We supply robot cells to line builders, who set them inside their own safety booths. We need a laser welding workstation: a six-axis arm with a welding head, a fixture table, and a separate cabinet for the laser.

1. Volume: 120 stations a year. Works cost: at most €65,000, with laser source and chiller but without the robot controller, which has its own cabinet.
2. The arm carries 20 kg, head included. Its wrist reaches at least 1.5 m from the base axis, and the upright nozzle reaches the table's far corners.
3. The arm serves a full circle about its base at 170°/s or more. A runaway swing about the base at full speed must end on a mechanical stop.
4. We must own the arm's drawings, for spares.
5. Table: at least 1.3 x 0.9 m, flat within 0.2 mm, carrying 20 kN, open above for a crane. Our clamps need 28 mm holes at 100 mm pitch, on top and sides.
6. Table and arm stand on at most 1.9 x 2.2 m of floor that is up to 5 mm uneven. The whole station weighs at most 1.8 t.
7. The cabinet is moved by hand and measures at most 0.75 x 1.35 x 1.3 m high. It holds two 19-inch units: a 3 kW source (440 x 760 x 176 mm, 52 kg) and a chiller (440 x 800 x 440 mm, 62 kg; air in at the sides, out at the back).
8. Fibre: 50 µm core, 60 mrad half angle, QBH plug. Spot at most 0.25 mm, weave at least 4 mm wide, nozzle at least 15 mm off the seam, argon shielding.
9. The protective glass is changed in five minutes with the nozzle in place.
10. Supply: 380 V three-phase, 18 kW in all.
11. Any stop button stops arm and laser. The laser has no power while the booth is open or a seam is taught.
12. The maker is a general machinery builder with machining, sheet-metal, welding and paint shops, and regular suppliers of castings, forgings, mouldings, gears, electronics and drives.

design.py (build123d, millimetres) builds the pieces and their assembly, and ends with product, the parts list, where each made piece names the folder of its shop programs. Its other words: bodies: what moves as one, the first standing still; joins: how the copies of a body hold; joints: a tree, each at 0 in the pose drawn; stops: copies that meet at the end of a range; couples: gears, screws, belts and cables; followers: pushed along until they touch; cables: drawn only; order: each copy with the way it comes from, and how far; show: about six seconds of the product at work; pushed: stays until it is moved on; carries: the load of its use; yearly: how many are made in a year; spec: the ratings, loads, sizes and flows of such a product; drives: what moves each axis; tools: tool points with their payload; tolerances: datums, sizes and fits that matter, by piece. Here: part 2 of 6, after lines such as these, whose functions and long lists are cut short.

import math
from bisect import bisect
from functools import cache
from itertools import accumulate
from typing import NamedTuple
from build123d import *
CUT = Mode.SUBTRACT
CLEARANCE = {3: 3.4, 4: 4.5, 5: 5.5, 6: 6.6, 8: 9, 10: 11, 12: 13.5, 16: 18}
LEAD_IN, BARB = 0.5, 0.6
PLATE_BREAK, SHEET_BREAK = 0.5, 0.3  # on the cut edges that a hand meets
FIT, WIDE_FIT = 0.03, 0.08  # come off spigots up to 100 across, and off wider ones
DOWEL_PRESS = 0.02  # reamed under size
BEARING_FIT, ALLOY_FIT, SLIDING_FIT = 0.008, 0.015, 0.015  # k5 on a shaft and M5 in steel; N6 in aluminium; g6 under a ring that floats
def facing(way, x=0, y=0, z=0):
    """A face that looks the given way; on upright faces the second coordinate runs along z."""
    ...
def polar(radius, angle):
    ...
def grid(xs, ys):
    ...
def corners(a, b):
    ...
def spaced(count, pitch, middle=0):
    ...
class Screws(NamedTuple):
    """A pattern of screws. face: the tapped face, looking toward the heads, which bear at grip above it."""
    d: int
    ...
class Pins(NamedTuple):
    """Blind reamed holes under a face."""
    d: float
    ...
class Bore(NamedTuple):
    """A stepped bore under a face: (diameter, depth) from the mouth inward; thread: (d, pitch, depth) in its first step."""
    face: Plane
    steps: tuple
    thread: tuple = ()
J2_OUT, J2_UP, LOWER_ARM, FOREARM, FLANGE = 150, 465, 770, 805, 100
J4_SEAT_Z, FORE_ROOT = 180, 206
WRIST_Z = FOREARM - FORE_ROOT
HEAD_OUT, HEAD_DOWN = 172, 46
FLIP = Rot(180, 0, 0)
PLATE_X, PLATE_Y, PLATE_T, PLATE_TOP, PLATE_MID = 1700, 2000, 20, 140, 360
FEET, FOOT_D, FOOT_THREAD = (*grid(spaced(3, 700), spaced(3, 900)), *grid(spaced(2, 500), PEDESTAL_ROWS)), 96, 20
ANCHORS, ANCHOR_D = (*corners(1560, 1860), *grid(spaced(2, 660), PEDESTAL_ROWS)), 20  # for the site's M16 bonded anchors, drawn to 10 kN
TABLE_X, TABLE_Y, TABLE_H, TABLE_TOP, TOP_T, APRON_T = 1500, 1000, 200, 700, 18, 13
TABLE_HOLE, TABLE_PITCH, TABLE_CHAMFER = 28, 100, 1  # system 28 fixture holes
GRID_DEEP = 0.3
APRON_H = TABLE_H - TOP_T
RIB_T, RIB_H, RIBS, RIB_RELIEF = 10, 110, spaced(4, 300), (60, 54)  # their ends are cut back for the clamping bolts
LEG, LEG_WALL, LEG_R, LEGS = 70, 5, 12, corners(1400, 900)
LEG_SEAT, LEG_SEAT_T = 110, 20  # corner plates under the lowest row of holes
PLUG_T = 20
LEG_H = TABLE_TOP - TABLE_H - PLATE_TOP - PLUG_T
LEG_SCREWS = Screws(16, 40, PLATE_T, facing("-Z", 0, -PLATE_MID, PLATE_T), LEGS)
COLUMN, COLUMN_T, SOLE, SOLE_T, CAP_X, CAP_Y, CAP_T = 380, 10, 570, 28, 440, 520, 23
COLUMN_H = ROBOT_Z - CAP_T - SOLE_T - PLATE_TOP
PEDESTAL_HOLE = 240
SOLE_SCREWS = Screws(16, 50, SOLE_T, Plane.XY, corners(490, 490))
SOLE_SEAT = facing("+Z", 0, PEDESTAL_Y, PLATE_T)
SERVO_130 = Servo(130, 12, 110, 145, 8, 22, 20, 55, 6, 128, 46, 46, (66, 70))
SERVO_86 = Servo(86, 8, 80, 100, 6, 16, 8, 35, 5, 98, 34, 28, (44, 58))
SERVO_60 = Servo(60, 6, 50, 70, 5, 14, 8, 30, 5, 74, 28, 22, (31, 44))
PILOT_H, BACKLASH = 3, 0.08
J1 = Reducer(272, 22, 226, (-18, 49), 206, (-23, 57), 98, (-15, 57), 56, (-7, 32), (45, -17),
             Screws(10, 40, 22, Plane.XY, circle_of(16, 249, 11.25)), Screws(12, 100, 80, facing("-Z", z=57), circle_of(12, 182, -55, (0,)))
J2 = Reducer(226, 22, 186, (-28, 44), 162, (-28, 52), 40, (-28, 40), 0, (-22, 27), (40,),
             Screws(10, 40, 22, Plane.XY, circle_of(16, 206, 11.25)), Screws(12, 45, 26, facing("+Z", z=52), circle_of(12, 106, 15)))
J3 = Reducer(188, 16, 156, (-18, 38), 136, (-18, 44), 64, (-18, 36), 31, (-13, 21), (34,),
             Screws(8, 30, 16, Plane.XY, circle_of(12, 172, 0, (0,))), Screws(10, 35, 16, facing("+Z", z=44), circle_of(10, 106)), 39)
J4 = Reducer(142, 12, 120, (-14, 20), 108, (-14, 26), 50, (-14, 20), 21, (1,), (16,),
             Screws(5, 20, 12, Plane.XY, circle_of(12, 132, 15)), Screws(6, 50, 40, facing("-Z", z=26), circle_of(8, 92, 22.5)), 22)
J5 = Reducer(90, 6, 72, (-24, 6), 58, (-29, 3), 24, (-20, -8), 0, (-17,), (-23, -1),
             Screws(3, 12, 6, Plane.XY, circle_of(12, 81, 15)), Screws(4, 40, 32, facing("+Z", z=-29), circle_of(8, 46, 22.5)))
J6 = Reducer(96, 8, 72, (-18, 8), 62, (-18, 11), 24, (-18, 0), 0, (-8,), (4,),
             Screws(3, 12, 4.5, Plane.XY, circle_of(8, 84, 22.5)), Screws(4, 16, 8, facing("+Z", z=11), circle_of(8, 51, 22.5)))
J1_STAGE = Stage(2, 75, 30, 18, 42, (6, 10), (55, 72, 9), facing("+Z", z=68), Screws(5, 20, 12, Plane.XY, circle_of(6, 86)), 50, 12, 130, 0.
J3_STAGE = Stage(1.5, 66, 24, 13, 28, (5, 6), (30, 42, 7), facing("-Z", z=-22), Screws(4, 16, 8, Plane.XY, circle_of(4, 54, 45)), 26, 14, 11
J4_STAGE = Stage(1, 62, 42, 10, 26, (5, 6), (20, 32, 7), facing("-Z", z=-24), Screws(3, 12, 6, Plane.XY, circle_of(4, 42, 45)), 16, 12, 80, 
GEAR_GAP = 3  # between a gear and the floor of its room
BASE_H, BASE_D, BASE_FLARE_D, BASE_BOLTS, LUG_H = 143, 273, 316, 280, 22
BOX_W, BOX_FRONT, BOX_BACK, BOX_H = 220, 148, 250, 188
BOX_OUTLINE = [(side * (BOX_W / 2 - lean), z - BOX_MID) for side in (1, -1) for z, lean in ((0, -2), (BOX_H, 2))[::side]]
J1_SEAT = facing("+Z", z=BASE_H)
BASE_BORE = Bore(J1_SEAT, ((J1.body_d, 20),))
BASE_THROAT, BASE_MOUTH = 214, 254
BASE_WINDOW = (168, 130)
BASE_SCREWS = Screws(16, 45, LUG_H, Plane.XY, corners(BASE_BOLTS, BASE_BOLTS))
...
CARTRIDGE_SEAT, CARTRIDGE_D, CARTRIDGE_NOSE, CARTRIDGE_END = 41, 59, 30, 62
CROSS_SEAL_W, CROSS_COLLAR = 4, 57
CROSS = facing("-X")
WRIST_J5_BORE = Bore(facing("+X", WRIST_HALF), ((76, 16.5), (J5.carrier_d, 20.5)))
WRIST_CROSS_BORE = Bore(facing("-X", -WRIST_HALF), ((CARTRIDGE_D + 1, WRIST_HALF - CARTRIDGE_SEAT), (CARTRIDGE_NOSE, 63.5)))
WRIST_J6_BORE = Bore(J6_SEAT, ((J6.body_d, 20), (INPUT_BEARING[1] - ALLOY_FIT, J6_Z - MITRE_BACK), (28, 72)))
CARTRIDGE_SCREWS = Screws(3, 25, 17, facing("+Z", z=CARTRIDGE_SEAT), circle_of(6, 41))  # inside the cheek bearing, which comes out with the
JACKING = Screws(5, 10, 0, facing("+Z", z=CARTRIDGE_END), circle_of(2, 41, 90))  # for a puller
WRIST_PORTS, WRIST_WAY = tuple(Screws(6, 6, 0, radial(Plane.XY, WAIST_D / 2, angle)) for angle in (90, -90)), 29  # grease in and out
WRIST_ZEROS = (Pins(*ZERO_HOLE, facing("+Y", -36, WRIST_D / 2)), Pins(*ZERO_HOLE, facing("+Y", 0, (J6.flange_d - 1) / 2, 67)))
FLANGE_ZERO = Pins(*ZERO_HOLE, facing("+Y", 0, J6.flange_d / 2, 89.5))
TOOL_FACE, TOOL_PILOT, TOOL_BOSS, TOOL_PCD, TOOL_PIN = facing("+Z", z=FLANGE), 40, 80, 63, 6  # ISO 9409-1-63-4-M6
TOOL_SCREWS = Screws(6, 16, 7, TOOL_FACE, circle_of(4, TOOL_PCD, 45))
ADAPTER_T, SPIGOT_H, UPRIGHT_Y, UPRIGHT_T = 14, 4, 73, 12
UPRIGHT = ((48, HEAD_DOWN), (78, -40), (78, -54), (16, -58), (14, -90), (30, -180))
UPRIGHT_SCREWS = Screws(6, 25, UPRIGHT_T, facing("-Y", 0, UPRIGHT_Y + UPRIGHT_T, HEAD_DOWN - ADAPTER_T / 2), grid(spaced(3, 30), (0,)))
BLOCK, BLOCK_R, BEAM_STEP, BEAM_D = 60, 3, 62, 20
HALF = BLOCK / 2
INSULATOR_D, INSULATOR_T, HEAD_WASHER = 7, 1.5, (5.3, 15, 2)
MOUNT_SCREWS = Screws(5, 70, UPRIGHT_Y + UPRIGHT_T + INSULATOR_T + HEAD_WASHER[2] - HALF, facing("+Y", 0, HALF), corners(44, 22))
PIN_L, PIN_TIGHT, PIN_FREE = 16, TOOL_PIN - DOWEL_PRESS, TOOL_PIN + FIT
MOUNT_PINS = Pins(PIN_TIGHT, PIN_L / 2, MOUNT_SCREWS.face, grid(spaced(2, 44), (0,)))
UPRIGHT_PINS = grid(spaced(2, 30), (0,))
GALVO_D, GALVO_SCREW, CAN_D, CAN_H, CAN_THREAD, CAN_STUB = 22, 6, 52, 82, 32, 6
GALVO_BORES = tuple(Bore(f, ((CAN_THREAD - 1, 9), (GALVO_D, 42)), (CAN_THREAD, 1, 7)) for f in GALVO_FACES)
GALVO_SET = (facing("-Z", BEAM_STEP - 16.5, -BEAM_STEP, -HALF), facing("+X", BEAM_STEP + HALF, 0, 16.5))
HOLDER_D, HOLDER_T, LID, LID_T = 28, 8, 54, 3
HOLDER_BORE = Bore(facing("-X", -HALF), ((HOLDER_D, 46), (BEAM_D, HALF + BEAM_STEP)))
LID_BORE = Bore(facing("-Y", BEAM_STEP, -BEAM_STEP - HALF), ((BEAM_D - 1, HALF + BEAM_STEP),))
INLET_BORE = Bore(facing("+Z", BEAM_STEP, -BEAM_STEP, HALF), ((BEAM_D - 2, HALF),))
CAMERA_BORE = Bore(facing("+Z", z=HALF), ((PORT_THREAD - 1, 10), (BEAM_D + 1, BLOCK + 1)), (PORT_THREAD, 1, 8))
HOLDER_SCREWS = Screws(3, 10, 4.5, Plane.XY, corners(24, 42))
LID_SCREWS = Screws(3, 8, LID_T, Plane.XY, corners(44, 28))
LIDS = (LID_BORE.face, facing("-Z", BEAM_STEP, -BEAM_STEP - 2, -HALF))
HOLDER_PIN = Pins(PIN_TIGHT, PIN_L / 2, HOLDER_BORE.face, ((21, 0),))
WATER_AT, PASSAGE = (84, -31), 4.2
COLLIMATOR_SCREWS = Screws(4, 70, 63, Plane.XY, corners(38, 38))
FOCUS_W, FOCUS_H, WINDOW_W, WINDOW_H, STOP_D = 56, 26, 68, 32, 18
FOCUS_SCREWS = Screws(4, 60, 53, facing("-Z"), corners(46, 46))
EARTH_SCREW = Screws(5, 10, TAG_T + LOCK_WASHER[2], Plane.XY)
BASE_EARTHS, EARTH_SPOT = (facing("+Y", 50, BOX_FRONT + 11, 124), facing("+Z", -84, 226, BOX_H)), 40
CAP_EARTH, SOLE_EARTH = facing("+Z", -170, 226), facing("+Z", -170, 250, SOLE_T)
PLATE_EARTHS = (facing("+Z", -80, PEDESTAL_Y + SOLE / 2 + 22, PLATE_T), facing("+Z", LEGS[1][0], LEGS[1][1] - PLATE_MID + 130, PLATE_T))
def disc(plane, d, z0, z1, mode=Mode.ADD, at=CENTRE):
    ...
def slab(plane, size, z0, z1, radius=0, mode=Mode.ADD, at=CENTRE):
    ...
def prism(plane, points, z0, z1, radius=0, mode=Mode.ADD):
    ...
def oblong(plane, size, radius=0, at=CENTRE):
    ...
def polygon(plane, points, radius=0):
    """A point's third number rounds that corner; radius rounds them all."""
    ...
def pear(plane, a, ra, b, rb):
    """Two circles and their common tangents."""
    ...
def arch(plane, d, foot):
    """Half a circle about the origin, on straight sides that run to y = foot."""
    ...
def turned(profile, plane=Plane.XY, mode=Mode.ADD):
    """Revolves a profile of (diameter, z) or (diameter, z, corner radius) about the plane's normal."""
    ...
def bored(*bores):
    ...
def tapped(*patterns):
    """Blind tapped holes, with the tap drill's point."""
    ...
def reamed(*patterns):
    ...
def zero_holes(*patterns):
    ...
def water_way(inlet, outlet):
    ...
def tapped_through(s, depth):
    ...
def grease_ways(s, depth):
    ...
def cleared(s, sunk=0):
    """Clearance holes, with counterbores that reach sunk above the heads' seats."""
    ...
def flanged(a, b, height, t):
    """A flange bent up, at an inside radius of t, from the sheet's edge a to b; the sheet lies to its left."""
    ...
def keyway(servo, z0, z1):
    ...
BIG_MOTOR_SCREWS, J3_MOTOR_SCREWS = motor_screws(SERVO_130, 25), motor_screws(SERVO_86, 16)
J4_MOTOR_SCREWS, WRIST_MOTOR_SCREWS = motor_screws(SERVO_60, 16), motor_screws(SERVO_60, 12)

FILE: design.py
def section(x, y0, y1, z0, z1, n, mid, slope):
    """The outline across X at x: y0 to y1 wide at height mid, z0 to z1 high; n: 2 an ellipse, 6 nearly square. Both halves lean in by the draft."""
    y, half, halves = (y0 + y1) / 2, (y1 - y0) / 2, []
    for high, power in zip((z1 - mid, z0 - mid), n):
        lean = min(slope * abs(high), 0.6 * half)
        turns = [k * math.pi / 400 for k in range(401)]
        rise = [abs(math.sin(t)) ** (2 / power) if 0 < k < 400 else 0 for k, t in enumerate(turns)]
        fine = [Vector(x, y + (half - lean * r) * math.copysign(abs(math.cos(t)) ** (2 / power), math.cos(t)), mid + high * r) for t, r in zip(turns, rise)]
        run = [0, *accumulate((b - a).length for a, b in zip(fine, fine[1:]))]
        spots = [(bisect(run, s := run[-1] * k / 12) - 1, s) for k in range(1, 12)]
        points = [fine[0], *(fine[i] + (fine[i + 1] - fine[i]) * ((s - run[i]) / (run[i + 1] - run[i])) for i, s in spots), fine[-1]]
        ways = [Vector(0, -lean, way * high).normalized() * (run[-1] / 12) for way in (1, -1)]
        halves.append(Edge.make_spline(points, ways, parameters=list(range(13)), scale=False))
    return Wire(halves)


def even(rows, count):
    """Rows at even steps, on curves that pass through the given ones and never overshoot them."""
    flat = [(*r[:5], *(r[5] if isinstance(r[5], tuple) else (r[5], r[5])), r[6]) for r in rows]
    steps = [b[0] - a[0] for a, b in zip(flat, flat[1:])]
    rates = [[(v - u) / h for u, v in zip(a, b)] for a, b, h in zip(flat, flat[1:], steps)]
    slopes = [rates[0], *([2 * p * q / (p + q) if p * q > 0 else 0 for p, q in zip(a, b)] for a, b in zip(rates, rates[1:])), rates[-1]]
    out = []
    for i in range(count):
        s, k = i * sum(steps) / (count - 1), 0
        while k < len(steps) - 1 and s > steps[k]:
            s, k = s - steps[k], k + 1
        t, h = s / steps[k], steps[k]
        r = [(1 + 2 * t) * (1 - t) ** 2 * a + t * (1 - t) ** 2 * h * p + t * t * (3 - 2 * t) * b + t * t * (t - 1) * h * q for a, b, p, q in zip(flat[k], flat[k + 1], slopes[k], slopes[k + 1])]
        out.append((*r[:5], (r[5], r[6]), r[7]))
    return out


def flowing(rows, count=20, draft=2):
    """A smooth solid along z through rows, parted at each row's mid."""
    return Solid.make_loft([ALONG_Z * section(*r, math.tan(math.radians(draft))) for r in even(rows, count)])


def flank(module, teeth):
    """(radius, half angle of the tooth) from root to tip of a 20 degree involute."""
    pitch, pressure = module * teeth / 2, math.radians(20)
    base, root = pitch * math.cos(pressure), pitch - 1.25 * module
    half = (math.pi / 2 - BACKLASH / 2) / teeth + math.tan(pressure) - pressure
    start = max(base, root)
    radii = [start + (pitch + module - start) * k / 4 for k in range(5)]
    return root, [(r, math.degrees(half - math.tan(math.acos(base / r)) + math.acos(base / r))) for r in radii]


def toothed(plane, module, teeth):
    root, side = flank(module, teeth)
    (foot, wide), (tip, narrow), step, rim = side[0], side[-1], 360 / teeth, []
    for mid in (k * step for k in range(teeth)):
        for hand in (-1, 1):
            rim.append(Edge.make_three_point_arc(*(polar(r, mid + hand * a) for r, a in side[::2])))
            if foot > root:
                rim.append(Edge.make_line(polar(root, mid + hand * wide), polar(foot, mid + hand * wide)))
        rim.append(Edge.make_three_point_arc(*(polar(tip, mid + a) for a in (-narrow, 0, narrow))))
        rim.append(Edge.make_three_point_arc(*(polar(root, mid + a) for a in (wide, step / 2, step - wide))))
    return plane * Face(Wire(rim))


def vented(outline, slot, places):
    """A sheet's outline with a field of slots."""
    return Face(outline.face().outer_wire(), [Pos(*p) * Wire.make_rect(*slot) for p in places])


# Plate, table and pedestal

def make_shared_plate():
    with BuildPart() as plate:
        slab(Plane.XY, (PLATE_X, PLATE_Y), 0, PLATE_T, 10)
        disc(Plane.XY, ANCHOR_D, 0, PLATE_T, CUT, ANCHORS)
        chamfer(plate.edges().filter_by(Plane.XY), PLATE_BREAK)
        disc(Plane.XY, FOOT_THREAD, 0, PLATE_T, CUT, FEET)
        cleared(LEG_SCREWS)
        tapped_through(SOLE_SCREWS.on(SOLE_SEAT), PLATE_T)
        tapped(*(EARTH_SCREW.on(face) for face in PLATE_EARTHS))
    return plate.part


TABLE_HOLES = grid(spaced(TABLE_X // TABLE_PITCH, TABLE_PITCH), spaced(TABLE_Y // TABLE_PITCH, TABLE_PITCH))
GRID_X, GRID_Y = spaced(TABLE_X // TABLE_PITCH - 1, TABLE_PITCH), spaced(TABLE_Y // TABLE_PITCH - 1, TABLE_PITCH)


def make_table_top():
    with BuildPart() as top:
        slab(Plane.XY, (TABLE_X, TABLE_Y), 0, TOP_T)
        chamfer(top.edges().group_by(Axis.Z)[-1], PLATE_BREAK)
        for plane, lines in ((Plane.XZ, GRID_X), (Plane.YZ, GRID_Y)):
            with BuildSketch(plane):
                with Locations(*grid(lines, (TOP_T,))):
                    RegularPolygon(GRID_DEEP, 4)
            extrude(amount=TABLE_X, both=True, mode=CUT)
        with Locations(*[(x, y, TOP_T) for x, y in TABLE_HOLES]):
            CounterSinkHole(TABLE_HOLE / 2, TABLE_HOLE / 2 + TABLE_CHAMFER, TOP_T, 90)
    return top.part


def apron_holes(length):
    count, step = round(length / TABLE_PITCH), TABLE_PITCH / 2
    return (*grid(spaced(count, TABLE_PITCH), (step, 3 * step)), *grid(spaced(count - 1, TABLE_PITCH), (2 * step,)))


def apron(length):
    with BuildPart() as side:
        slab(Plane.XY, (length, APRON_H), 0, APRON_T, at=((0, APRON_H / 2),))
        free = side.faces().sort_by(Axis.Z)[0].edges().sort_by(Axis.Y)[:3 if length == TABLE_X else 1]  # the other edges lie in seams
        chamfer(free, PLATE_BREAK)
        with Locations(*[facing("-Z", x, y) for x, y in apron_holes(length)]):
            CounterSinkHole(TABLE_HOLE / 2, TABLE_HOLE / 2 + PLATE_BREAK, APRON_T, 90)
    return side.part


def make_table_side():
    return apron(TABLE_X)


def make_table_end():
    return apron(TABLE_Y - 2 * APRON_T)


def make_table_rib():
    length = TABLE_Y - 2 * APRON_T
    with BuildPart() as rib:
        slab(Plane.XY, (length, RIB_H), 0, RIB_T)
        slab(Plane.XY, [2 * s for s in RIB_RELIEF], 0, RIB_T, 20, CUT, grid(spaced(2, length), (-RIB_H / 2,)))
    return rib.part


def make_table_leg():
    with BuildPart() as leg:
        slab(Plane.XY, (LEG, LEG), 0, LEG_H, LEG_R)
        slab(Plane.XY, (LEG - 2 * LEG_WALL,) * 2, 0, LEG_H, LEG_R - LEG_WALL, CUT)
    return leg.part


def make_leg_seat():
    with BuildPart() as seat:
        slab(Plane.XY, (LEG_SEAT, LEG_SEAT), 0, LEG_SEAT_T)
    return seat.part


def make_leg_plug():
    with BuildPart() as plug:
        slab(Plane.XY, (LEG, LEG), 0, PLUG_T, LEG_R)
        disc(Plane.XY, LEG_SCREWS.d, 0, PLUG_T, CUT)
    return plug.part


def make_pedestal_sole():
    with BuildPart() as sole:
        slab(Plane.XY, (SOLE, SOLE), 0, SOLE_T, 10)
        chamfer(sole.edges().filter_by(Plane.XY), PLATE_BREAK)
        disc(Plane.XY, PEDESTAL_HOLE, 0, SOLE_T, CUT)
        cleared(SOLE_SCREWS)
        tapped(EARTH_SCREW.on(SOLE_EARTH))
    return sole.part


def make_pedestal_wall():
    with BuildPart() as wall:
        slab(Plane.XY, (COLUMN - COLUMN_T, COLUMN_H), 0, COLUMN_T)
    return wall.part


def make_pedestal_cap():
    with BuildPart() as cap:
        slab(Plane.XY, (CAP_X, CAP_Y), -CAP_T, 0, 10)
        chamfer(cap.edges().filter_by(Plane.XY), PLATE_BREAK)
        disc(Plane.XY, PEDESTAL_HOLE, -CAP_T, 0, CUT)
        tapped_through(BASE_SCREWS, CAP_T)
        tapped(EARTH_SCREW.on(CAP_EARTH))
        disc(Plane.XY, BASE_DOWEL_D - DOWEL_PRESS, -CAP_T, 0, CUT, BASE_DOWELS)
    return cap.part


# Base

@cache
def base_body():
    bolt = BASE_BOLTS / math.sqrt(2)
    with BuildPart() as body:
        prism(BOX_FACE, BOX_OUTLINE, -190, 0)
        prism(Plane.YZ, ((0, BASE_H - 8), (BOX_FRONT, BASE_H - 8, 4), (BOX_FRONT + 2, BOX_H + 1), (0, BOX_H + 1)), -BOX_W, BOX_W, mode=CUT)
        turned([(0, 0), (BASE_FLARE_D, 0), (BASE_FLARE_D - 1, 16, 6), (BASE_D + 5, 44, 60), (BASE_D, BASE_H), (0, BASE_H)])
        for angle in (45, 135, 225, 315):
            loft([pear(Plane.XY.offset(z), polar(80, angle), root, polar(out, angle), tip)
                  for z, root, out, tip in ((0, 58, bolt, 27), (LUG_H - 1, 57, bolt, 26), (LUG_H + 8, 52, bolt - 8, 22), (72, 30, 118, 12))], ruled=True)
        extrude(oblong(Plane.XY, (DATUM_PAD[0], 30), 4, ((0, DATUM_Y + 15),)), DATUM_PAD[1], taper=2)
    return body.part


@cache
def base_room():
    with BuildPart() as room:
        turned([(0, -5), (BASE_MOUTH, -5), (BASE_MOUTH - 6, 90), (BASE_THROAT, 108), (BASE_THROAT, BASE_H + 5), (0, BASE_H + 5)])
        prism(Plane.YZ, ((60, BASE_FLOOR), (BOX_BACK - 16, BASE_FLOOR), (BOX_BACK - 16, BOX_H - 12), (BOX_BACK - 38, BOX_H - 12), (BOX_BACK - 44, BOX_H - 36),
                         (BOX_FRONT + 14, BOX_H - 36), (BOX_FRONT + 12, 104), (60, 104)), -96, 96, 8)
        slab(BOX_FACE, BASE_WINDOW, -20, 5, 12)
    return room.part


BASE_DOWEL_BORE = Bore(facing("-Z", *BASE_DOWELS[0]), ((BASE_DOWEL_D + FIT, BASE_DOWEL_DEEP),))


def dowel_slot():
    """The second dowel only sets the base's angle."""
    with BuildSketch() as outline:
        with Locations(BASE_DOWELS[1]):
            SlotOverall(BASE_DOWEL_SLOT, BASE_DOWEL_D + WIDE_FIT)
    return outline.sketch


def make_base():
    with BuildPart() as base:
        add(base_body())
        add(base_room(), mode=CUT)
        bored(BASE_BORE, BASE_DOWEL_BORE)
        extrude(dowel_slot(), BASE_DOWEL_DEEP, mode=CUT)
        cleared(BASE_SCREWS, 40)
        tapped(J1.case_screws.on(J1_SEAT), SOCKET_SCREWS.on(BOX_FACE), TRACK_SCREWS.on(STOP_FACE), DATUM_TAPS)
        tapped_through(BASE_TIES, BASE_FLOOR)
        disc(BASE_EARTHS[0], EARTH_SPOT, 0, 2 * SPOT_FACE, CUT)
        tapped(EARTH_SCREW.on(BASE_EARTHS[0]))
        tapped_through(EARTH_SCREW.on(BASE_EARTHS[1]), BASE_FLOOR + 1)
        grease_ways(J1_DRAIN, J1_DRAIN_WAY)
        slab(STOP_FACE, TRACK, -TRACK[2], 0, TRACK_R, CUT)
        extrude(track_notch(), -TRACK_NOTCH[2], mode=CUT)
    return base.part


def track_notch():
    return oblong(STOP_FACE, TRACK_NOTCH, TRACK_NOTCH_R, ((0, -TRACK_NOTCH[1] / 2),))


SLIDE_HALF, TONGUE_DEEP = (TRACK[1] - SLIDE_PLAY) / 2, TRACK_NOTCH[2] - 0.5
SLIDE_SIDE = ((TONGUE[1] / 2, -TONGUE[2], 3), (TONGUE[0] / 2, -SLIDE_HALF, 6.2), (SLIDE_L / 2, -SLIDE_HALF, 2), (SLIDE_L / 2, SLIDE_HALF, 2))
SLIDE_OUTLINE = (*SLIDE_SIDE, *((-x, y, r) for x, y, r in SLIDE_SIDE[::-1]))


def make_j1_stop_slide():
    with BuildPart() as slide:
        prism(Plane.XY, SLIDE_OUTLINE, -TRACK[2], -SLIDE_PLAY)
        slab(Plane.XY, (SLIDE_L, TONGUE[2]), -TRACK[2], -TONGUE_DEEP, mode=CUT, at=((0, -SLIDE_HALF - TONGUE[2] / 2),))
    return slide.part


def make_j1_stop_cover():
    with BuildPart() as cover:
        slab(Plane.XY, TRACK_COVER, 0, TRACK_COVER[2], 4, at=((0, TRACK_COVER_Y),))
        cleared(TRACK_SCREWS)
    return cover.part


STANDOFFS = tuple((x, y + BOARD_MID) for x, y in BOARD_HOLES)


def make_socket_plate():
    with BuildPart() as plate:
        slab(Plane.XY, SOCKET_PLATE, 0, SOCKET_PLATE[2], 6)
        cleared(SOCKET_SCREWS)
        disc(Plane.XY, SOCKET_D + 0.3, 0, SOCKET_PLATE[2], CUT, (SIGNAL_SOCKET,))
        slab(Plane.XY, POWER_CUTOUT, 0, SOCKET_PLATE[2], 2, CUT, (POWER_SOCKET,))
        tapped_through(POWER_SCREWS, SOCKET_PLATE[2])
        disc(Plane.XY, 4.2, 0, SOCKET_PLATE[2], CUT, STANDOFFS)
    return plate.part


def make_encoder_board():
    with BuildPart() as board:
        slab(Plane.XY, BOARD, 0, BOARD[2])
        disc(Plane.XY, BOARD_HOLE, 0, BOARD[2], CUT, BOARD_HOLES)
        disc(Plane.XY, CELL_PEG_D, 0, BOARD[2], CUT, [Vector(CELL_AT) + Vector(CELL_PEG) * side for side in (1, -1)])
    return board.part


# Turret

SHOULDER_DRAFT = ((SHOULDER_X, 3), (0, 0), (HOOD_X, 3))


def shoulder_outline(x, lean):
    with BuildSketch(Plane.YZ.offset(x)) as outline:
        add(pear(Plane.XY, J2_AT, SHOULDER_R - lean, HUMP_AT, HUMP_R - lean))
        with Locations(HUMP_AT):
            Rectangle(HUMP_R - lean, HUMP_R + 2, align=(Align.MIN, Align.MAX))
    return outline.sketch


@cache
def turret_body():
    with BuildPart() as body:
        loft([shoulder_outline(x, lean) for x, lean in SHOULDER_DRAFT], ruled=True)
        prism(Plane.XZ, ((HOOD_X + 1, 322), (40, 440, 300), (7, 600), (90, 600), (90, 322)), -100, 300, mode=CUT)  # the hood's slanted rim
        turned([(0, 0), (2 * HOOD_R, 0, 5), (2 * HOOD_R + 8, 80), (0, 80)], TURRET_MOTOR_BORE.face, CUT)
        loft([oblong(J1_MOTOR.offset(-up), (MOTOR_RELIEF + wider,) * 2) for up, wider in ((0, 0), (8, 0), (250, 80))], ruled=True, mode=CUT)
        turned([(0, SKIRT_Z), (SKIRT_D, SKIRT_Z), (SKIRT_D, SKIRT_TOP - 6, 8), (0, SKIRT_TOP + 4)])
        loft([polygon(Plane.XY.offset(z), outline) for z, outline in ((SKIRT_Z, PAD_FOOT), (PAD_Z - 14, PAD_OUTLINE), (PAD_Z, PAD_OUTLINE))], ruled=True)
    return body.part


@cache
def turret_room():
    with BuildPart() as room:
        prism(Plane.XY, [p if p[0] < SHOULDER_X else (*p, 10) for p in CHAMBER], *CHAMBER_Z)
        for outline in (VAULT, CHIN_ROOM):
            prism(Plane.YZ, outline, *VAULT_X, 8)
    return room.part


TURRET_TAPS = (J1.out_screws.on(J1_SEAT), J2.case_screws.on(J2_SEAT), BIG_MOTOR_SCREWS.on(J1_MOTOR), BIG_MOTOR_SCREWS.on(J2_MOTOR), DUCT_SCREWS, GLAND_SCREWS.on(GLAND_FACE))


def dog_outline(plane, nose=True, play=0, end_play=0):
    """The foot, with or without the nose that stands out under the skirt."""
    with BuildSketch(plane) as outline:
        with Locations((0, DOG_SEAT.origin.Y)):
            Circle(DOG_FOOT_RADII[1] + play)
            Circle(DOG_FOOT_RADII[0] - play, mode=CUT)
            Rectangle(DOG_FOOT_L + 2 * end_play, SKIRT_D, align=(Align.CENTER, Align.MIN), mode=Mode.INTERSECT)
        if nose:
            Rectangle(DOG[0] + 2 * play, DOG[1] + 2 * play)
        fillet(outline.vertices(), DOG_R)
    return outline.sketch


def dog_pocket(nose=True):
    return dog_outline(DOG_SEAT.offset(DOG_SUNK), nose, DOG_PLAY, DOG_END_PLAY)


def stop_pocket():
    """It runs out at the shoulder's back."""
    return oblong(J2_STOP_SEAT, (J2_STOP[0] + 21, J2_STOP[1] + 0.1), DOG_R - 0.5, ((-10, 0),))


def make_turret():
    with BuildPart() as turret:
        add(turret_body())
        add(turret_room(), mode=CUT)
        bored(TURRET_GEAR_BORE, TURRET_PINION_BORE, TURRET_J2_BORE, TURRET_MOTOR_BORE, GLAND_BORE)
        extrude(dog_pocket(), -DOG_SUNK - DOG_PLAY, mode=CUT)
        extrude(dog_pocket(nose=False), -DOG_FOOT_T, mode=CUT)
        extrude(stop_pocket(), DOG_SUNK, mode=CUT)
        tapped(*TURRET_TAPS, *SPARE_STOPS, DOG_SCREWS.on(DOG_SEAT), J2_STOP_SCREWS.on(J2_STOP_SEAT))
        reamed(DUCT_DOWELS)
        zero_holes(*TURRET_ZEROS)
        grease_ways(J1_PORT, J1_WAY)
        grease_ways(J2_PORTS, J2_WAY)
    return turret.part


def stop_block(size, radius, screws, *taps):
    with BuildPart() as block:
        slab(Plane.XY, size, 0, size[2], radius)
        chamfer(block.edges().group_by(Axis.Z)[0], LEAD_IN)
        cleared(screws, size[2])
        tapped(*taps)
    return block.part


def make_j1_stop_dog():
    with BuildPart() as dog:
        extrude(dog_outline(DOG_FOOT, nose=False), DOG_FOOT_T)
        chamfer(dog.edges().group_by(Axis.Z)[0], LEAD_IN)
        extrude(dog_outline(Plane.XY), DOG_SUNK)
        slab(Plane.XY, DOG, 0, DOG[2], DOG_R)
        cleared(DOG_SCREWS, DOG_FOOT_T)
    return dog.part


J2_STOP_TAPS = tuple(s.on(Plane(J2_STOP_SEAT.location.inverse())) for s in (REAR_BUFFER_TAP, STAY_SCREWS.on(STAY_FACE)))


def make_j2_stop_block():
    return stop_block(J2_STOP, DOG_R, J2_STOP_SCREWS, *J2_STOP_TAPS)


def make_conduit_stay():
    with BuildPart() as stay:
        prism(Plane.XY, STAY_OUTLINE, 0, STAY_T, 6)
        cleared(STAY_SCREWS)
        tapped_through(CLAMP_SCREWS.on(STAY_CLAMP), STAY_T)
    return stay.part


@cache
def duct_body():
    with BuildPart() as body:
        loft([pear(Plane.YZ.offset(x), J2_AT, DUCT_HEAD_R - lean, DUCT_AT, DUCT_R - lean) for x, lean in ((DUCT_OUT, 0), (DUCT_IN, 1))])
        loft([oblong(Plane.YZ.offset(x), [s - 2 * lean for s in DUCT_LEG], 16 - lean, (DUCT_AT,)) for x, lean in ((DUCT_IN, 0), (SHOULDER_X, 3))])
        buffer = J2_BUFFER_FACE.origin
        loft([oblong(Plane.YZ.offset(x), (10, high), 0, ((buffer.Y + 5 - out, buffer.Z),)) for x, high, out in ((DUCT_IN, 36, 3.5), (buffer.X + 18, 32, 2))])
        extrude(oblong(Plane.YZ.offset(DUCT_OUT), (20, DUCT_PAD), 3, ((DUCT_PAD_Y + 10, J2_UP),)), DUCT_IN - DUCT_OUT, taper=2)
    return body.part


@cache
def duct_room():
    with BuildPart() as room:
        loft([pear(Plane.YZ.offset(x), J2_AT, DUCT_HEAD_R - rim, DUCT_AT, DUCT_R - rim) for x, rim in ((DUCT_OUT - 4, DUCT_RIM), (DUCT_IN - DUCT_FLOOR, DUCT_RIM + 1))])
        slab(Plane.YZ, (DUCT_LEG[0] - 20, DUCT_LEG[1] - 22), DUCT_IN - 8, SHOULDER_X - DUCT_SCREWS.grip, 8, at=(DUCT_AT,))
        slab(Plane.YZ, DUCT_RIB, DUCT_RIB_END, SHOULDER_X, 3, CUT, ((DUCT_AT[0] - 37, DUCT_AT[1]),))
        slab(Plane.YZ, DUCT_MOUTH, SHOULDER_X - DUCT_SCREWS.grip - 2, SHOULDER_X + 4, 10, at=(DUCT_AT,))
        disc(Plane.YZ, DUCT_EYE, DUCT_IN - 8, DUCT_IN + 1, at=(J2_AT,))
    return room.part


def make_cable_duct():
    with BuildPart() as duct:
        add(duct_body())
        add(duct_room(), mode=CUT)
        slab(J2_BUFFER_FACE, J2_BUFFER_SEAT, 0, 5, mode=CUT)
        cleared(DUCT_SCREWS)
        reamed(DUCT_DOWEL_SEATS)
        tapped(DUCT_COVER_SCREWS.on(DUCT_FACE), DUCT_PAD_TAPS, BUFFER_TAP)
    return duct.part


def duct_cover_outline(z, inset):
    return pear(Plane.XY.offset(z), (0, 0), DUCT_HEAD_R - inset, DUCT_END, DUCT_R - inset)


@cache
def duct_cover_body():
    with BuildPart() as body:
        extrude(duct_cover_outline(0, 0), DUCT_COVER_H, taper=2)
        fillet(body.edges().group_by(Axis.Z)[-1], 22)
    return body.part


@cache
def duct_cover_room():
    with BuildPart() as room:
        extrude(duct_cover_outline(-3, DUCT_RIM), DUCT_COVER_H - COVER_WALL + 3)
        fillet(room.edges().group_by(Axis.Z)[-1], 12)
    return room.part


def cast_cover(body, room, screws, *bores):
    with BuildPart() as cover:
        add(body)
        add(room, mode=CUT)
        cleared(screws, DRUM_COVER_H)
        bored(*bores)
    return cover.part


def make_duct_cover():
    return cast_cover(duct_cover_body(), duct_cover_room(), DUCT_COVER_SCREWS)


# Lower arm

def pad_outline(taps):
    return pear(taps.face, taps.points[0], 11, taps.points[1], 10)

@cache
def lower_arm_body():
    root, crown = ROOT_IN - ROOT_OUT, CROWN_IN - CROWN_OUT
    with BuildPart() as body:
        add(flowing(ARM_ROWS, 26))
        turned([(0, 0), (ROOT_D, 0), (ROOT_D - 2, 62, 90), (208, root, 20), (0, root)], Plane((ROOT_IN, 0, 0), (0, 0, -1), (-1, 0, 0)))
        turned([(0, 0), (CROWN_D, 0), (CROWN_D, 120, 75), (ARM_CAP_D + 2, crown), (0, crown)], Plane((CROWN_IN, 0, LOWER_ARM), (0, 0, 1), (-1, 0, 0)))
        lug = LOWER_ARM - CROWN_D / 2
        extrude(pear(Plane.YZ.offset(CROWN_IN), (0, lug + 1), 8, (0, lug - 13), 7), 50, dir=(-1, 0, 0))  # meets the J3 buffers
        extrude(pear(ROOT_LUG.face, (0, -30), 26, (0, 0), 14), 72, dir=(-1, 0, 0))
        for pad in ARM_PADS:
            extrude(pad_outline(pad), 15, dir=(1, 0, 0))
    return body.part


@cache
def lower_arm_room():
    with BuildPart() as room:
        add(flowing(ARM_ROOM))
        turned([(0, -72), (204, -72, 10), (180, -11, 12), (0, -11)], Plane((ROOT_OUT, 0, 0), (0, 0, -1), (-1, 0, 0)))
        turned([(0, -107), (188, -107, 10), (188, -54, 50), (140, -17), (0, -17)], Plane(CROWN_FACE.origin, (0, 0, 1), (-1, 0, 0)))
        extrude(hatch_outline(HATCH_FACE.offset(-HATCH_WALL), HATCH, 3), 2 * HATCH_WALL, mode=CUT)
    return room.part


def hatch_outline(plane, size, wider=0):
    with BuildSketch(plane) as outline:
        SlotOverall(size[1] + 2 * wider, size[0] + 2 * wider, 90)
    return outline.sketch


def make_harness_hatch():
    with BuildPart() as hatch:
        extrude(hatch_outline(Plane.XY, HATCH), HATCH[2])
        cleared(HATCH_SCREWS)
    return hatch.part


def make_lower_arm():
    with BuildPart() as arm:
        add(lower_arm_body())
        add(lower_arm_room(), mode=CUT)
        bored(ROOT_BORE, ROOT_HAND_BORE, CROWN_BORE, CROWN_HAND_BORE)
        cleared(J2.out_screws.on(J2_HUB))
        disc(CLAMP_RING_SEAT, CLAMP_RING_ROOM, 0, SPOT_FACE, CUT)
        cleared(J3.out_screws.on(J3_HUB), SPOT_FACE)
        extrude(hatch_outline(HATCH_FACE, HATCH, 0.5), HATCH_WALL, mode=CUT)
        extrude(hatch_outline(HATCH_FACE, HATCH_WINDOW), -HATCH_WALL - 1, mode=CUT)
        tapped(ARM_CAP_SCREWS.on(CROWN_FACE), HATCH_SCREWS.on(HATCH_FACE), ROOT_LUG, *ARM_PADS)
        zero_holes(*ARM_ZEROS)
    return arm.part


def make_j2_clamp_ring():
    bore, outside, thickness = CLAMP_RING
    with BuildPart() as ring:
        disc(Plane.XY, outside, 0, thickness)
        disc(Plane.XY, bore, 0, thickness, CUT)
        disc(Plane.XY, CLEARANCE[J2.out_screws.d], 0, thickness, CUT, J2.out_screws.points)
    return ring.part


def make_arm_cap():
    with BuildPart() as cap:
        turned([(0, 12), (90, 12, 120), (ARM_CAP_D, 3), (ARM_CAP_D, 0), (HAND_HOLE - 0.6, 0), (HAND_HOLE - 0.6, -2), (HAND_HOLE - 2, -3), (122, -3), (122, 3), (84, 8.5), (0, 8.5)])
        cleared(ARM_CAP_SCREWS, 10)
    return cap.part


# Elbow

def nose_outline(plane):
    return pear(plane, (0, 0), NOSE_R, (J4_STAGE.centres, 0), LOBE_R)


def nose_window(z):
    return pear(LOBE.offset(z), (6, 0), 22, (J4_STAGE.centres, 0), 41.5)


def drum_outline(plane, flat=NOSE_BACK - 1):
    """Round, with a flat under the housing's nose."""
    with BuildSketch(plane) as outline:
        Circle(DRUM_D / 2)
        with Locations((0, flat + DRUM_D / 2)):
            Rectangle(DRUM_D, DRUM_D, mode=CUT)
    return outline.sketch


def dowel_bores(screws, points, side=Location()):
    """Ring dowels set each gear case on the elbow housing."""
    _, d, length = RING_DOWEL
    return [Bore(Plane(screws.face.location * Pos(*p) * side), ((d, length / 2 + 0.5),)) for p in points]


J3_CASE_DOWELS, J4_CASE_DOWELS = dowel_bores(J3_BOX_SCREWS, J3_BOX_DOWELS, FLIP), dowel_bores(J4_BOX_SCREWS, J4_BOX_DOWELS, FLIP)
DRUM_DOWELS, NOSE_DOWELS = dowel_bores(J3_BOX_SCREWS, J3_BOX_DOWELS), dowel_bores(J4_BOX_SCREWS.on(LOBE), J4_BOX_DOWELS)
J3_CASE_TAPS = (J3.case_screws.on(J3_SEAT), J3_MOTOR_SCREWS.on(J3_MOTOR))


def make_j3_gear_case():
    with BuildPart() as case:
        extrude(drum_outline(J3_SEAT), DRUM_IN - ELBOW_X, dir=(1, 0, 0))
        chamfer(case.edges().group_by(Axis.X)[0], NOSE_CHAMFER)
        bored(J3_GEAR_BORE, J3_PINION_BORE, *J3_CASE_DOWELS)
        cleared(J3_BOX_SCREWS, 12)
        tapped(*J3_CASE_TAPS, PILLAR_TAPS)
        zero_holes(J3_ZERO)
        grease_ways(J3_PORTS, J3_WAY)
    return case.part


@cache
def elbow_body():
    stop = J3_STOP_SEAT.origin.Y
    with BuildPart() as body:
        disc(Plane.YZ, DRUM_D, DRUM_IN, DRUM_OUT)
        extrude(nose_outline(LOBE.offset(NOSE_BACK)), NOSE_Z - NOSE_BACK)
        prism(Plane.XY, ((ELBOW_X, stop - 38), (-50, stop - 66), (-40, stop + 46), (ELBOW_X, stop + 38)), NOSE_BACK, NOSE_Z)
        turned([(0, 0), (POST_FOOT_D + 3, 0), (POST_FOOT_D + 8, -48), (0, -48)], POST_FACE)
        for place in ELBOW_BOSSES.points:
            turned([(0, 0), (18, 0), (22, -24), (0, -24)], Plane(POST_FACE.location * Pos(*place)))
        span = ELBOW_BOSSES.points[0][1]
        extrude(oblong(POST_FACE.offset(-20), (10, -span), 0, ((0, span / 2),)), 19, taper=3)  # a rib joins the first boss to the post's
    return body.part


@cache
def elbow_room():
    with BuildPart() as room:
        with BuildSketch(Plane.YZ.offset(DRUM_IN - 4)):
            Circle(DRUM_D / 2 - DRUM_WALL)
            with Locations(*DRUM_COVER_SCREWS.points):
                Circle(DRUM_RIB / 2, mode=CUT)
            with Locations((0, NOSE_BACK + 29)):
                Rectangle(DRUM_D, 40, mode=CUT)
            fillet(vertices().filter_by(lambda v: abs(v.Y) > 1), 4)
        extrude(amount=DRUM_OUT - DRUM_IN + 8)
        extrude(nose_window(NOSE_BACK - 9), NOSE_Z - NOSE_BACK + 14)
    return room.part


ELBOW_TAPS = (J3_BOX_SCREWS, DRUM_COVER_SCREWS.on(DRUM_FACE), J4_BOX_SCREWS.on(LOBE), POST_SCREWS.on(POST_FACE), J3_STOP_SCREWS.on(J3_STOP_SEAT))


def make_elbow_housing():
    with BuildPart() as housing:
        add(elbow_body())
        add(elbow_room(), mode=CUT)
        slab(J3_STOP_SEAT, J3_STOP_SLOT, 0, J3_STOP_SUNK + 1, mode=CUT)
        tapped(*ELBOW_TAPS, ELBOW_BOSSES)
        bored(*DRUM_DOWELS, *NOSE_DOWELS)
    return housing.part


@cache
def elbow_cover_body():
    with BuildPart() as body:
        turned([(0, 0), (DRUM_D, 0), (DRUM_D - 2, 18, 10), (DRUM_D - 44, DRUM_COVER_H, 16), (0, DRUM_COVER_H)])
    return body.part


@cache
def elbow_cover_room():
    inside, top = DRUM_D - 2 * COVER_WALL - 2, DRUM_COVER_H - COVER_WALL
    with BuildPart() as room:
        turned([(0, -3), (inside, -3), (inside, 16, 6), (DRUM_D - 48, top, 12), (0, top)])
        disc(Plane.XY, DRUM_RIB, -3, top, CUT, DRUM_COVER_SCREWS.points)
    return room.part


def make_elbow_cover():
    return cast_cover(elbow_cover_body(), elbow_cover_room(), DRUM_COVER_SCREWS, COVER_PORT)


def make_connector_plate():
    with BuildPart() as plate:
        slab(Plane.XY, CONNECTOR_PLATE, 0, CONNECTOR_PLATE[2], 6)
        cleared(CONNECTOR_SCREWS)
        for size, x in zip((WRIST_POWER, WRIST_SIGNAL), CONNECTOR_X):
            slab(Plane.XY, socket_cutout(size), 0, CONNECTOR_PLATE[2], 0.5, CUT, ((x, 0),))
    return plate.part


J4_CASE_TAPS = (J4.case_screws.on(J4_SEAT), J4_MOTOR_SCREWS.on(J4_MOTOR))


def make_j4_gear_case():
    with BuildPart() as case:
        extrude(nose_outline(Plane.XY.offset(NOSE_Z)), J4_SEAT_Z - NOSE_Z)
        chamfer(case.edges().group_by(Axis.Z)[-1], NOSE_CHAMFER)
        bored(J4_GEAR_BORE, J4_PINION_BORE, *J4_CASE_DOWELS)
        cleared(J4_BOX_SCREWS, 14)
        tapped(*J4_CASE_TAPS)
        zero_holes(J4_ZERO)
        for port in J4_PORTS:
            grease_ways(*port)
    return case.part


def j3_stop_foot():
    return oblong(Plane.XY, J3_STOP, 1)


def j3_stop_head(plane):
    slope = math.tan(math.radians(J3_STOP_LEAN))
    return polygon(plane, [(side * (J3_STOP_HEAD / 2 + slope * y), y) for side in (1, -1) for y in spaced(2, side * J3_STOP[1])], 1)


def make_j3_stop_block():
    with BuildPart() as block:
        extrude(j3_stop_foot(), J3_STOP_FOOT)
        chamfer(block.edges().group_by(Axis.Z)[0], LEAD_IN)
        extrude(j3_stop_head(Plane.XY.offset(J3_STOP_FOOT)), J3_STOP[2] - J3_STOP_FOOT)
        cleared(J3_STOP_SCREWS, J3_STOP[2])
    return block.part


def make_conduit_post():
    with BuildPart() as post:
        turned([(0, 0), (POST_FOOT_D, 0), (POST_FOOT_D, POST_FOOT_T), (POST_D, POST_FOOT_T), (POST_D, POST_H), (0, POST_H)])
        cleared(POST_SCREWS)
        tapped(CRADLE_SCREWS.on(Plane.XY.offset(POST_H)))
    return post.part


CRADLE_EDGE = ((-CRADLE_W / 2, CRADLE_L / 2), (-CRADLE_W / 2, -CRADLE_L / 2))
CRADLE_TAPS = CLAMP_SCREWS._replace(face=facing("-Z"), points=grid([x for x, _ in CLAMP_SCREWS.points], CLAMPS))


def make_conduit_cradle():
    with BuildPart() as cradle:
        slab(Plane.XY, (CRADLE_W, CRADLE_L), 0, CRADLE_T)
        flanged(*CRADLE_EDGE, CRADLE_H, CRADLE_T)
        tapped_through(CRADLE_TAPS, CRADLE_T)
        cleared(CRADLE_SCREWS)
    return cradle.part


GUIDE_FACE = facing("-Y", 0, -CLAMP_W / 2, CLAMP_UP)
GUIDE_OUTLINE = ((-CLAMP_D / 2, 0), (-CLAMP_D / 2, -CLAMP_UP), (CLAMP_D / 2, -CLAMP_UP), (CLAMP_D / 2, 0))


def clamp_half(outline):
    with BuildPart() as half:
        extrude(outline, CLAMP_W, dir=(0, 1, 0))
        disc(GUIDE_FACE, CONDUIT_D - CLAMP_SQUEEZE, -CLAMP_W, 0, CUT)
        cleared(CLAMP_SCREWS)
    return half.part


def make_conduit_guide():
    return clamp_half(polygon(GUIDE_FACE, GUIDE_OUTLINE))


def cap_outline():
    ear = CLAMP_SCREWS.grip - CLAMP_UP
    with BuildSketch(GUIDE_FACE) as outline:
        Circle(CLAMP_D / 2)
        Rectangle(CLAMP_D, 2 * ear)
        Rectangle(CLAMP_D, CLAMP_D, align=(Align.CENTER, Align.MAX), mode=CUT)
        with Locations(*grid(spaced(2, CLAMP_D), (ear + 12,))):
            RectangleRounded(24, 24, 3.5, mode=CUT)
    return outline.sketch


def make_conduit_cap():
    return clamp_half(cap_outline())


# Spur stages of J1, J3 and J4

def pinion(stage, servo):
    """z = 0 lies on the motor shaft's shoulder."""
    length, width = servo.reach - servo.shoulder, stage.width + 2
    with BuildPart() as wheel:
        extrude(toothed(Plane.XY.offset(length - width), stage.module, stage.pinion), width, dir=(0, 0, 1))
        disc(Plane.XY, stage.hub_d, 0, length - width)
        bored(Bore(facing("-Z"), ((servo.shaft, length + 1),)))
        keyway(servo, 0, length)
        disc(facing("-X", z=(length - width) / 2), stage.set_screw[0], 0, stage.hub_d, CUT)
    return wheel.part


def centre_gear(stage):
    with BuildPart() as wheel:
        extrude(toothed(Plane.XY, stage.module, stage.gear), stage.width, dir=(0, 0, 1))
        bored(Bore(facing("+Z", z=stage.width), ((stage.gear_bore, stage.width + 1),)))
        cleared(stage.screws, stage.width)
    return wheel.part


def tube_profile(stage):
    """The press seat, the seat on which the gear's bearing slides, and the free length."""
    d, seat = stage.bearing[0], stage.tube_seat + GEAR_GAP + stage.bearing[2] + 1
    tight, sliding = d + stage.tube_press, d - SLIDING_FIT
    return [(d - 1, 0), (tight, 1), (tight, stage.tube_seat), (sliding, stage.tube_seat + 1), (sliding, seat), (stage.tube_d, seat + 1),
            (stage.tube_d, stage.tube_length - LEAD_IN), (stage.tube_d - 1, stage.tube_length)]


def guide_tube(stage):
    bore, length = stage.tube_bore, stage.tube_length
    with BuildPart() as tube:
        turned([(bore, LEAD_IN), (bore + 2 * LEAD_IN, 0), *tube_profile(stage), (bore + 2 * LEAD_IN, length), (bore, length - LEAD_IN)])
    return tube.part


def make_j1_pinion():
    return pinion(J1_STAGE, SERVO_130)


def make_j1_gear():
    return centre_gear(J1_STAGE)


def make_j1_guide_tube():
    return guide_tube(J1_STAGE)


def make_j3_pinion():
    return pinion(J3_STAGE, SERVO_86)


def make_j3_gear():
    return centre_gear(J3_STAGE)


def make_j3_guide_tube():
    return guide_tube(J3_STAGE)


def make_j4_pinion():
    return pinion(J4_STAGE, SERVO_60)


def make_j4_gear():
    return centre_gear(J4_STAGE)


def make_j4_guide_tube():
    return guide_tube(J4_STAGE)


# Forearm

def side_outline(plane, inset=0):
    """A cheek and its cover, about the J5 axis."""
    start, r = SIDE_START - WRIST_Z + inset, CHEEK_R - inset
    lean = math.degrees(math.atan(SIDE_TAPER))
    touch = polar(r, -lean)
    half = touch[0] + (start + 12 - touch[1]) * SIDE_TAPER
    with BuildSketch(plane) as outline:
        with BuildLine():
            ThreePointArc(touch, (0, r), (-touch[0], touch[1]))
            Line((-touch[0], touch[1]), (-half, start + 12))
            ThreePointArc((-half, start + 12), (0, start), (half, start + 12))
            Line((half, start + 12), touch)
        make_face()
        fillet(outline.vertices().group_by(Axis.Y)[0], 24 - inset)
    return outline.sketch


SCOOP_BOSSES = corners(SCOOP[0] + 8, 130)
BOSS_Y, REAR_BOSSES = 55, grid((-50, 50), (-116,))
BOSS_TAPS = (Screws(5, 7, 0, facing("+Y", 0, BOSS_Y, SCOOP_Z), SCOOP_BOSSES + REAR_BOSSES), Screws(5, 7, 0, facing("-Y", 0, -BOSS_Y, SCOOP_Z), SCOOP_BOSSES))  # for a wire feeder or valves


@cache
def forearm_body():
    with BuildPart() as body:
        extrude(side_outline(SIDES[0]), 2 * CHEEK_X, dir=(-1, 0, 0))
        for top in (facing("+Y", 0, SCOOP_Y, SCOOP_Z), facing("-Y", 0, -SCOOP_Y, SCOOP_Z)):
            with BuildPart(mode=CUT):
                loft([oblong(top.offset(z), [s + 2 * z for s in SCOOP], 12 + z) for z in (0, 10)])
                with Locations(*[top.location * Pos(*p, 5) for p in SCOOP_BOSSES]):
                    Cone(13, 9, 12, mode=CUT)
        with Locations(*[BOSS_TAPS[0].face.location * Pos(*p, -3) for p in REAR_BOSSES]):
            Cone(12, 9, 6)
        add(flowing(NECK_ROWS, 14))
    return body.part


@cache
def forearm_room():
    with BuildPart() as room:
        add(flowing(NECK_ROOM, 14))
        slab(Plane.XY, FORE_ROOM, BAY_Z - BAY_L / 2 - 40, CROTCH - 9, 12)
        slab(facing("+X", z=BAY_Z), (BAY_W, BAY_L), -CHEEK_X - 5, CHEEK_X + 5, 8)
    return room.part


@cache
def fork_gap():
    with BuildPart() as gap:
        slab(facing("-Y", z=CROTCH + 100), (2 * FORK_X, 200), -CHEEK_R - 5, CHEEK_R + 5, 10)
    return gap.part


LEDGE, LEDGE_R = (LEDGE_W, BAY_L + 12), 11


def make_forearm():
    with BuildPart() as forearm:
        add(forearm_body())
        add(forearm_room(), mode=CUT)
        add(fork_gap(), mode=CUT)
        for way in ("+X", "-X"):
            slab(facing(way, z=BAY_Z), LEDGE, LEDGE_X, CHEEK_X, LEDGE_R, CUT)
        bored(FORE_BORE, J5_CHEEK_BORE, J6_CHEEK_BORE)
        tapped_through(J5.case_screws.on(J5_SEAT), J5_X - FORK_X)
        tapped_through(FORE_TIE, FORE_TIE_WALL)
        zero_holes(*FORE_ZEROS)
        tapped(*BOSS_TAPS, J4.out_screws.on(J4_HUB), *(SIDE_COVER_SCREWS.on(side) for side in SIDES), *(MOTOR_PLATE_SCREWS.on(seat) for seat in (J5_MOTOR, J6_MOTOR)))
    return forearm.part


def scallop_way(point):
    """The way, in degrees, in which a cover screw's recess opens."""
    return math.degrees(math.atan2(max(point[1], 0), point[0]))


def make_side_cover():
    with BuildPart() as cover:
        extrude(side_outline(Plane.XY), SIDE_COVER_H, dir=(0, 0, 1))
        chamfer(cover.edges().group_by(Axis.Z)[-1], SIDE_COVER_BEVEL)
        extrude(side_outline(Plane.XY, SIDE_COVER_RIM), SIDE_COVER_DEEP, dir=(0, 0, 1), mode=CUT)
        with BuildSketch(Plane.XY.offset(SIDE_COVER_SCREWS.grip)):
            with Locations(*[Pos(*p) * Rot(0, 0, scallop_way(p)) * Pos(SCALLOP / 2, 0) for p in SIDE_COVER_SCREWS.points]):
                SlotCenterToCenter(SCALLOP, SCALLOP)
        extrude(amount=SIDE_COVER_H, mode=CUT)
        cleared(SIDE_COVER_SCREWS)
        tapped_through(SIDE_COVER_PLUGS, SIDE_COVER_H - SIDE_COVER_DEEP)
    return cover.part


def make_motor_plate():
    with BuildPart() as plate:
        with BuildSketch():
            RectangleRounded(*MOTOR_PLATE[:2], 4)
            with Locations(*MOTOR_PLATE_SCREWS.points):  # slots, to tighten the belt
                SlotCenterToCenter(BELT_TRAVEL, CLEARANCE[4], 90, mode=CUT)
        extrude(amount=MOTOR_PLATE[2])
        disc(Plane.XY, SERVO_60.pilot + 0.2, 0, MOTOR_PLATE[2], CUT)
        tapped_through(WRIST_MOTOR_SCREWS, MOTOR_PLATE[2])
    return plate.part


# Wrist

@cache
def wrist_body():
    with BuildPart() as body:
        spool = [(0, WRIST_HALF), (WRIST_D, WRIST_HALF), (WRIST_D, 24, 5), (WAIST_D, 15, 8)]
        turned([*spool, *((p[0], -p[1], *p[2:]) for p in spool[::-1])], Plane((0, 0, 0), (0, 0, -1), (1, 0, 0)))
        turned([(0, 0), (62, 0), (76, 30, 30), (J6.flange_d - 1, 56, 10), (J6.flange_d - 1, J6_Z), (0, J6_Z)])
    return body.part


WRIST_TAPS = (J5.out_screws.on(J5_HUB), CARTRIDGE_SCREWS.on(CROSS), J6.case_screws.on(J6_SEAT))


def make_wrist_housing():
    with BuildPart() as housing:
        add(wrist_body())
        bored(WRIST_J5_BORE, WRIST_CROSS_BORE, WRIST_J6_BORE)
        tapped(*WRIST_TAPS)
        zero_holes(*WRIST_ZEROS)
        for port in WRIST_PORTS:
            grease_ways(port, WRIST_WAY)
    return housing.part


HUB_D, HUB_START = CHEEK_BEARING[0] + BEARING_FIT, CARTRIDGE_END - CHEEK_BEARING[2]
CROSS_SEAT = (CROSS_BEARING[1] - BEARING_FIT, CROSS_BEARING[2])
CARTRIDGE_OUTSIDE = [(CARTRIDGE_NOSE - 1, MITRE_BACK), (CARTRIDGE_NOSE - FIT, MITRE_BACK + LEAD_IN), (CARTRIDGE_NOSE - FIT, CARTRIDGE_SEAT), (CARTRIDGE_D, CARTRIDGE_SEAT), (CARTRIDGE_D, HUB_START),
                     (HUB_D, HUB_START), (HUB_D, CARTRIDGE_END - LEAD_IN), (HUB_D - 1, CARTRIDGE_END)]
CARTRIDGE_BORES = (Bore(facing("+Z", z=CARTRIDGE_END), ((CROSS_SEAT[0], CARTRIDGE_END - CROSS_COLLAR + CROSS_SEAT[1]), (19, CARTRIDGE_END - MITRE_BACK))), Bore(facing("-Z", z=MITRE_BACK), (CROSS_SEAT,)))


def make_bearing_cartridge():
    with BuildPart() as cartridge:
        turned([(0, MITRE_BACK), *CARTRIDGE_OUTSIDE, (0, CARTRIDGE_END)])
        bored(*CARTRIDGE_BORES)
        cleared(CARTRIDGE_SCREWS, 4)
        tapped(JACKING)
    return cartridge.part


PULLEY_IN, SHAFT_START, SHAFT_END = BELT_X - PULLEY_W / 2, 10, BELT_X + PULLEY_W / 2 + 0.5
CROSS_SHAFT = [(SHAFT_D - 1, SHAFT_START), (SHAFT_D, SHAFT_START + LEAD_IN), (SHAFT_D, CROSS_COLLAR), (COLLAR_D, CROSS_COLLAR), (COLLAR_D, PULLEY_IN - 1), (COLLAR_D - 1, PULLEY_IN),
               (SHAFT_D, PULLEY_IN), (SHAFT_D, SHAFT_END - LEAD_IN), (SHAFT_D - 1, SHAFT_END)]
FLAT_L = 6


def flat_on_shaft(*places):
    slab(Plane.YZ, (SHAFT_D, FLAT_L), -SHAFT_D, -SHAFT_FLAT, mode=CUT, at=grid((0,), places))


def make_cross_shaft():
    with BuildPart() as shaft:
        turned([(0, SHAFT_START), *CROSS_SHAFT, (0, SHAFT_END)])
        flat_on_shaft(MITRE_SET, BELT_X)
    return shaft.part


TOOL_BACK = J6_Z + J6.case[1] + 1
TOOL_OUTSIDE = [(J6.flange_d, TOOL_BACK), (J6.flange_d, FLANGE - 6), (J6.flange_d - 2, FLANGE - 5), (TOOL_BOSS, FLANGE - 5), (TOOL_BOSS, FLANGE - LEAD_IN), (TOOL_BOSS - 1, FLANGE)]
TOOL_BORES = (Bore(TOOL_FACE, ((TOOL_PILOT, 6),)), Bore(facing("-Z", z=TOOL_BACK), ((J6.carrier_d, 2),)))
TOOL_PIN_AT = (0, TOOL_PCD / 2)


def make_tool_flange():
    with BuildPart() as flange:
        turned([(0, TOOL_BACK), *TOOL_OUTSIDE, (0, FLANGE)])
        bored(*TOOL_BORES)
        cleared(J6.out_screws.on(J6_SEAT), 6)
        tapped_through(TOOL_SCREWS, FLANGE - TOOL_BACK)
        disc(Plane.XY, PIN_TIGHT, TOOL_BACK, FLANGE, CUT, (TOOL_PIN_AT,))
        zero_holes(FLANGE_ZERO)
    return flange.part


# Head bracket

ADAPTER_FACE = facing("-Z", 0, HEAD_OUT, HEAD_DOWN)
ADAPTER_SCREWS = TOOL_SCREWS._replace(face=Plane.XY)
ADAPTER_REACH = HEAD_OUT - UPRIGHT_Y - UPRIGHT_T
ADAPTER_TAPS = UPRIGHT_SCREWS.on(Plane(ADAPTER_FACE.location.inverse()))
ADAPTER_PINS = Pins(PIN_FREE, PIN_L / 2 + 1, ADAPTER_TAPS.face, UPRIGHT_PINS[:1])


def adapter_outline():
    return arch(Plane.XY, J6.flange_d, ADAPTER_REACH)


def adapter_slot():
    """The second dowel only sets the upright's angle."""
    with BuildSketch(ADAPTER_PINS.face) as outline:
        with Locations(UPRIGHT_PINS[1]):
            SlotOverall(TOOL_PIN + 2, PIN_FREE)
    return outline.sketch


def make_bracket_adapter():
    with BuildPart() as adapter:
        extrude(adapter_outline(), ADAPTER_T, dir=(0, 0, 1))
        turned([(0, 0), (TOOL_PILOT - FIT, 0), (TOOL_PILOT - FIT, LEAD_IN - SPIGOT_H), (TOOL_PILOT - 1, -SPIGOT_H), (0, -SPIGOT_H)])
        cleared(ADAPTER_SCREWS, ADAPTER_T)
        disc(Plane.XY, PIN_FREE, 0, ADAPTER_T, CUT, (TOOL_PIN_AT,))
        tapped(ADAPTER_TAPS)
        reamed(ADAPTER_PINS)
        extrude(adapter_slot(), -ADAPTER_PINS.depth, mode=CUT)
    return adapter.part


UPRIGHT_HOLES = tuple((x, UPRIGHT_SCREWS.face.origin.Z) for x, _ in UPRIGHT_SCREWS.points)
UPRIGHT_DOWELS = (*MOUNT_PINS.points, *((x, UPRIGHT_SCREWS.face.origin.Z) for x, _ in UPRIGHT_PINS))
SPACER_PINS = tuple(Pins(PIN_FREE, PIN_L / 2 + 1, face, MOUNT_PINS.points) for face in (facing("+Z", z=UPRIGHT_Y - HALF), facing("-Z")))


def make_bracket_upright():
    with BuildPart() as upright:
        prism(Plane.XY, (*UPRIGHT, *((-x, z) for x, z in UPRIGHT[::-1])), 0, UPRIGHT_T, 4)
        disc(Plane.XY, CLEARANCE[UPRIGHT_SCREWS.d], 0, UPRIGHT_T, CUT, UPRIGHT_HOLES)
        disc(Plane.XY, INSULATOR_D, 0, UPRIGHT_T, CUT, MOUNT_SCREWS.points)
        disc(Plane.XY, PIN_TIGHT, 0, UPRIGHT_T, CUT, UPRIGHT_DOWELS)
    return upright.part


def make_insulating_spacer():
    with BuildPart() as spacer:
        slab(Plane.XY, (BLOCK, BLOCK), 0, UPRIGHT_Y - HALF, 4)
        disc(Plane.XY, CLEARANCE[MOUNT_SCREWS.d], 0, UPRIGHT_Y, CUT, MOUNT_SCREWS.points)
        reamed(*SPACER_PINS)
    return spacer.part


# Wobble head

FAR = BEAM_STEP + HALF

BLOCK_OUTLINE = ((-HALF, HALF), (-HALF, -HALF), (BEAM_STEP - HALF, -HALF, 7.2), (BEAM_STEP - HALF, -FAR), (FAR, -FAR), (FAR, HALF))
COLLIMATOR_FOOT, FOCUS_TOP, WINDOW_TOP = INLET_BORE.face, facing("+Z", z=-HALF), facing("+Z", z=-HALF - FOCUS_H)
WATER_PORTS = tuple(Screws(5, 4, 0, face) for face in (facing("+Z", *WATER_AT, HALF), facing("-Z", *WATER_AT, -HALF)))
BLOCK_TAPS = (MOUNT_SCREWS, HOLDER_SCREWS.on(HOLDER_BORE.face), *(LID_SCREWS.on(face) for face in LIDS), COLLIMATOR_SCREWS.on(COLLIMATOR_FOOT), FOCUS_SCREWS.on(FOCUS_TOP))


def make_mirror_block():
    with BuildPart() as block:
        prism(Plane.XY, BLOCK_OUTLINE, -HALF, HALF)
        bored(HOLDER_BORE, LID_BORE, INLET_BORE, CAMERA_BORE, *GALVO_BORES)
        tapped(*BLOCK_TAPS)
        reamed(MOUNT_PINS, HOLDER_PIN)
        water_way(*WATER_PORTS)
        for face in GALVO_SET:
            disc(face, GALVO_SCREW, -HALF, 0, CUT)
    return block.part


MIRROR_T, MIRROR_TILT, SIGHT_D, HOLDER_L = 2, 135, 10, HALF + HOLDER_D / 2
MIRROR_D, MIRROR_POCKET = 25, (25.2, 1)
MIRROR_FACE = Plane(Pos(0, 0, -HALF) * Rot(MIRROR_TILT, 0, 0))  # in the holder; looks toward the beam and the nozzle
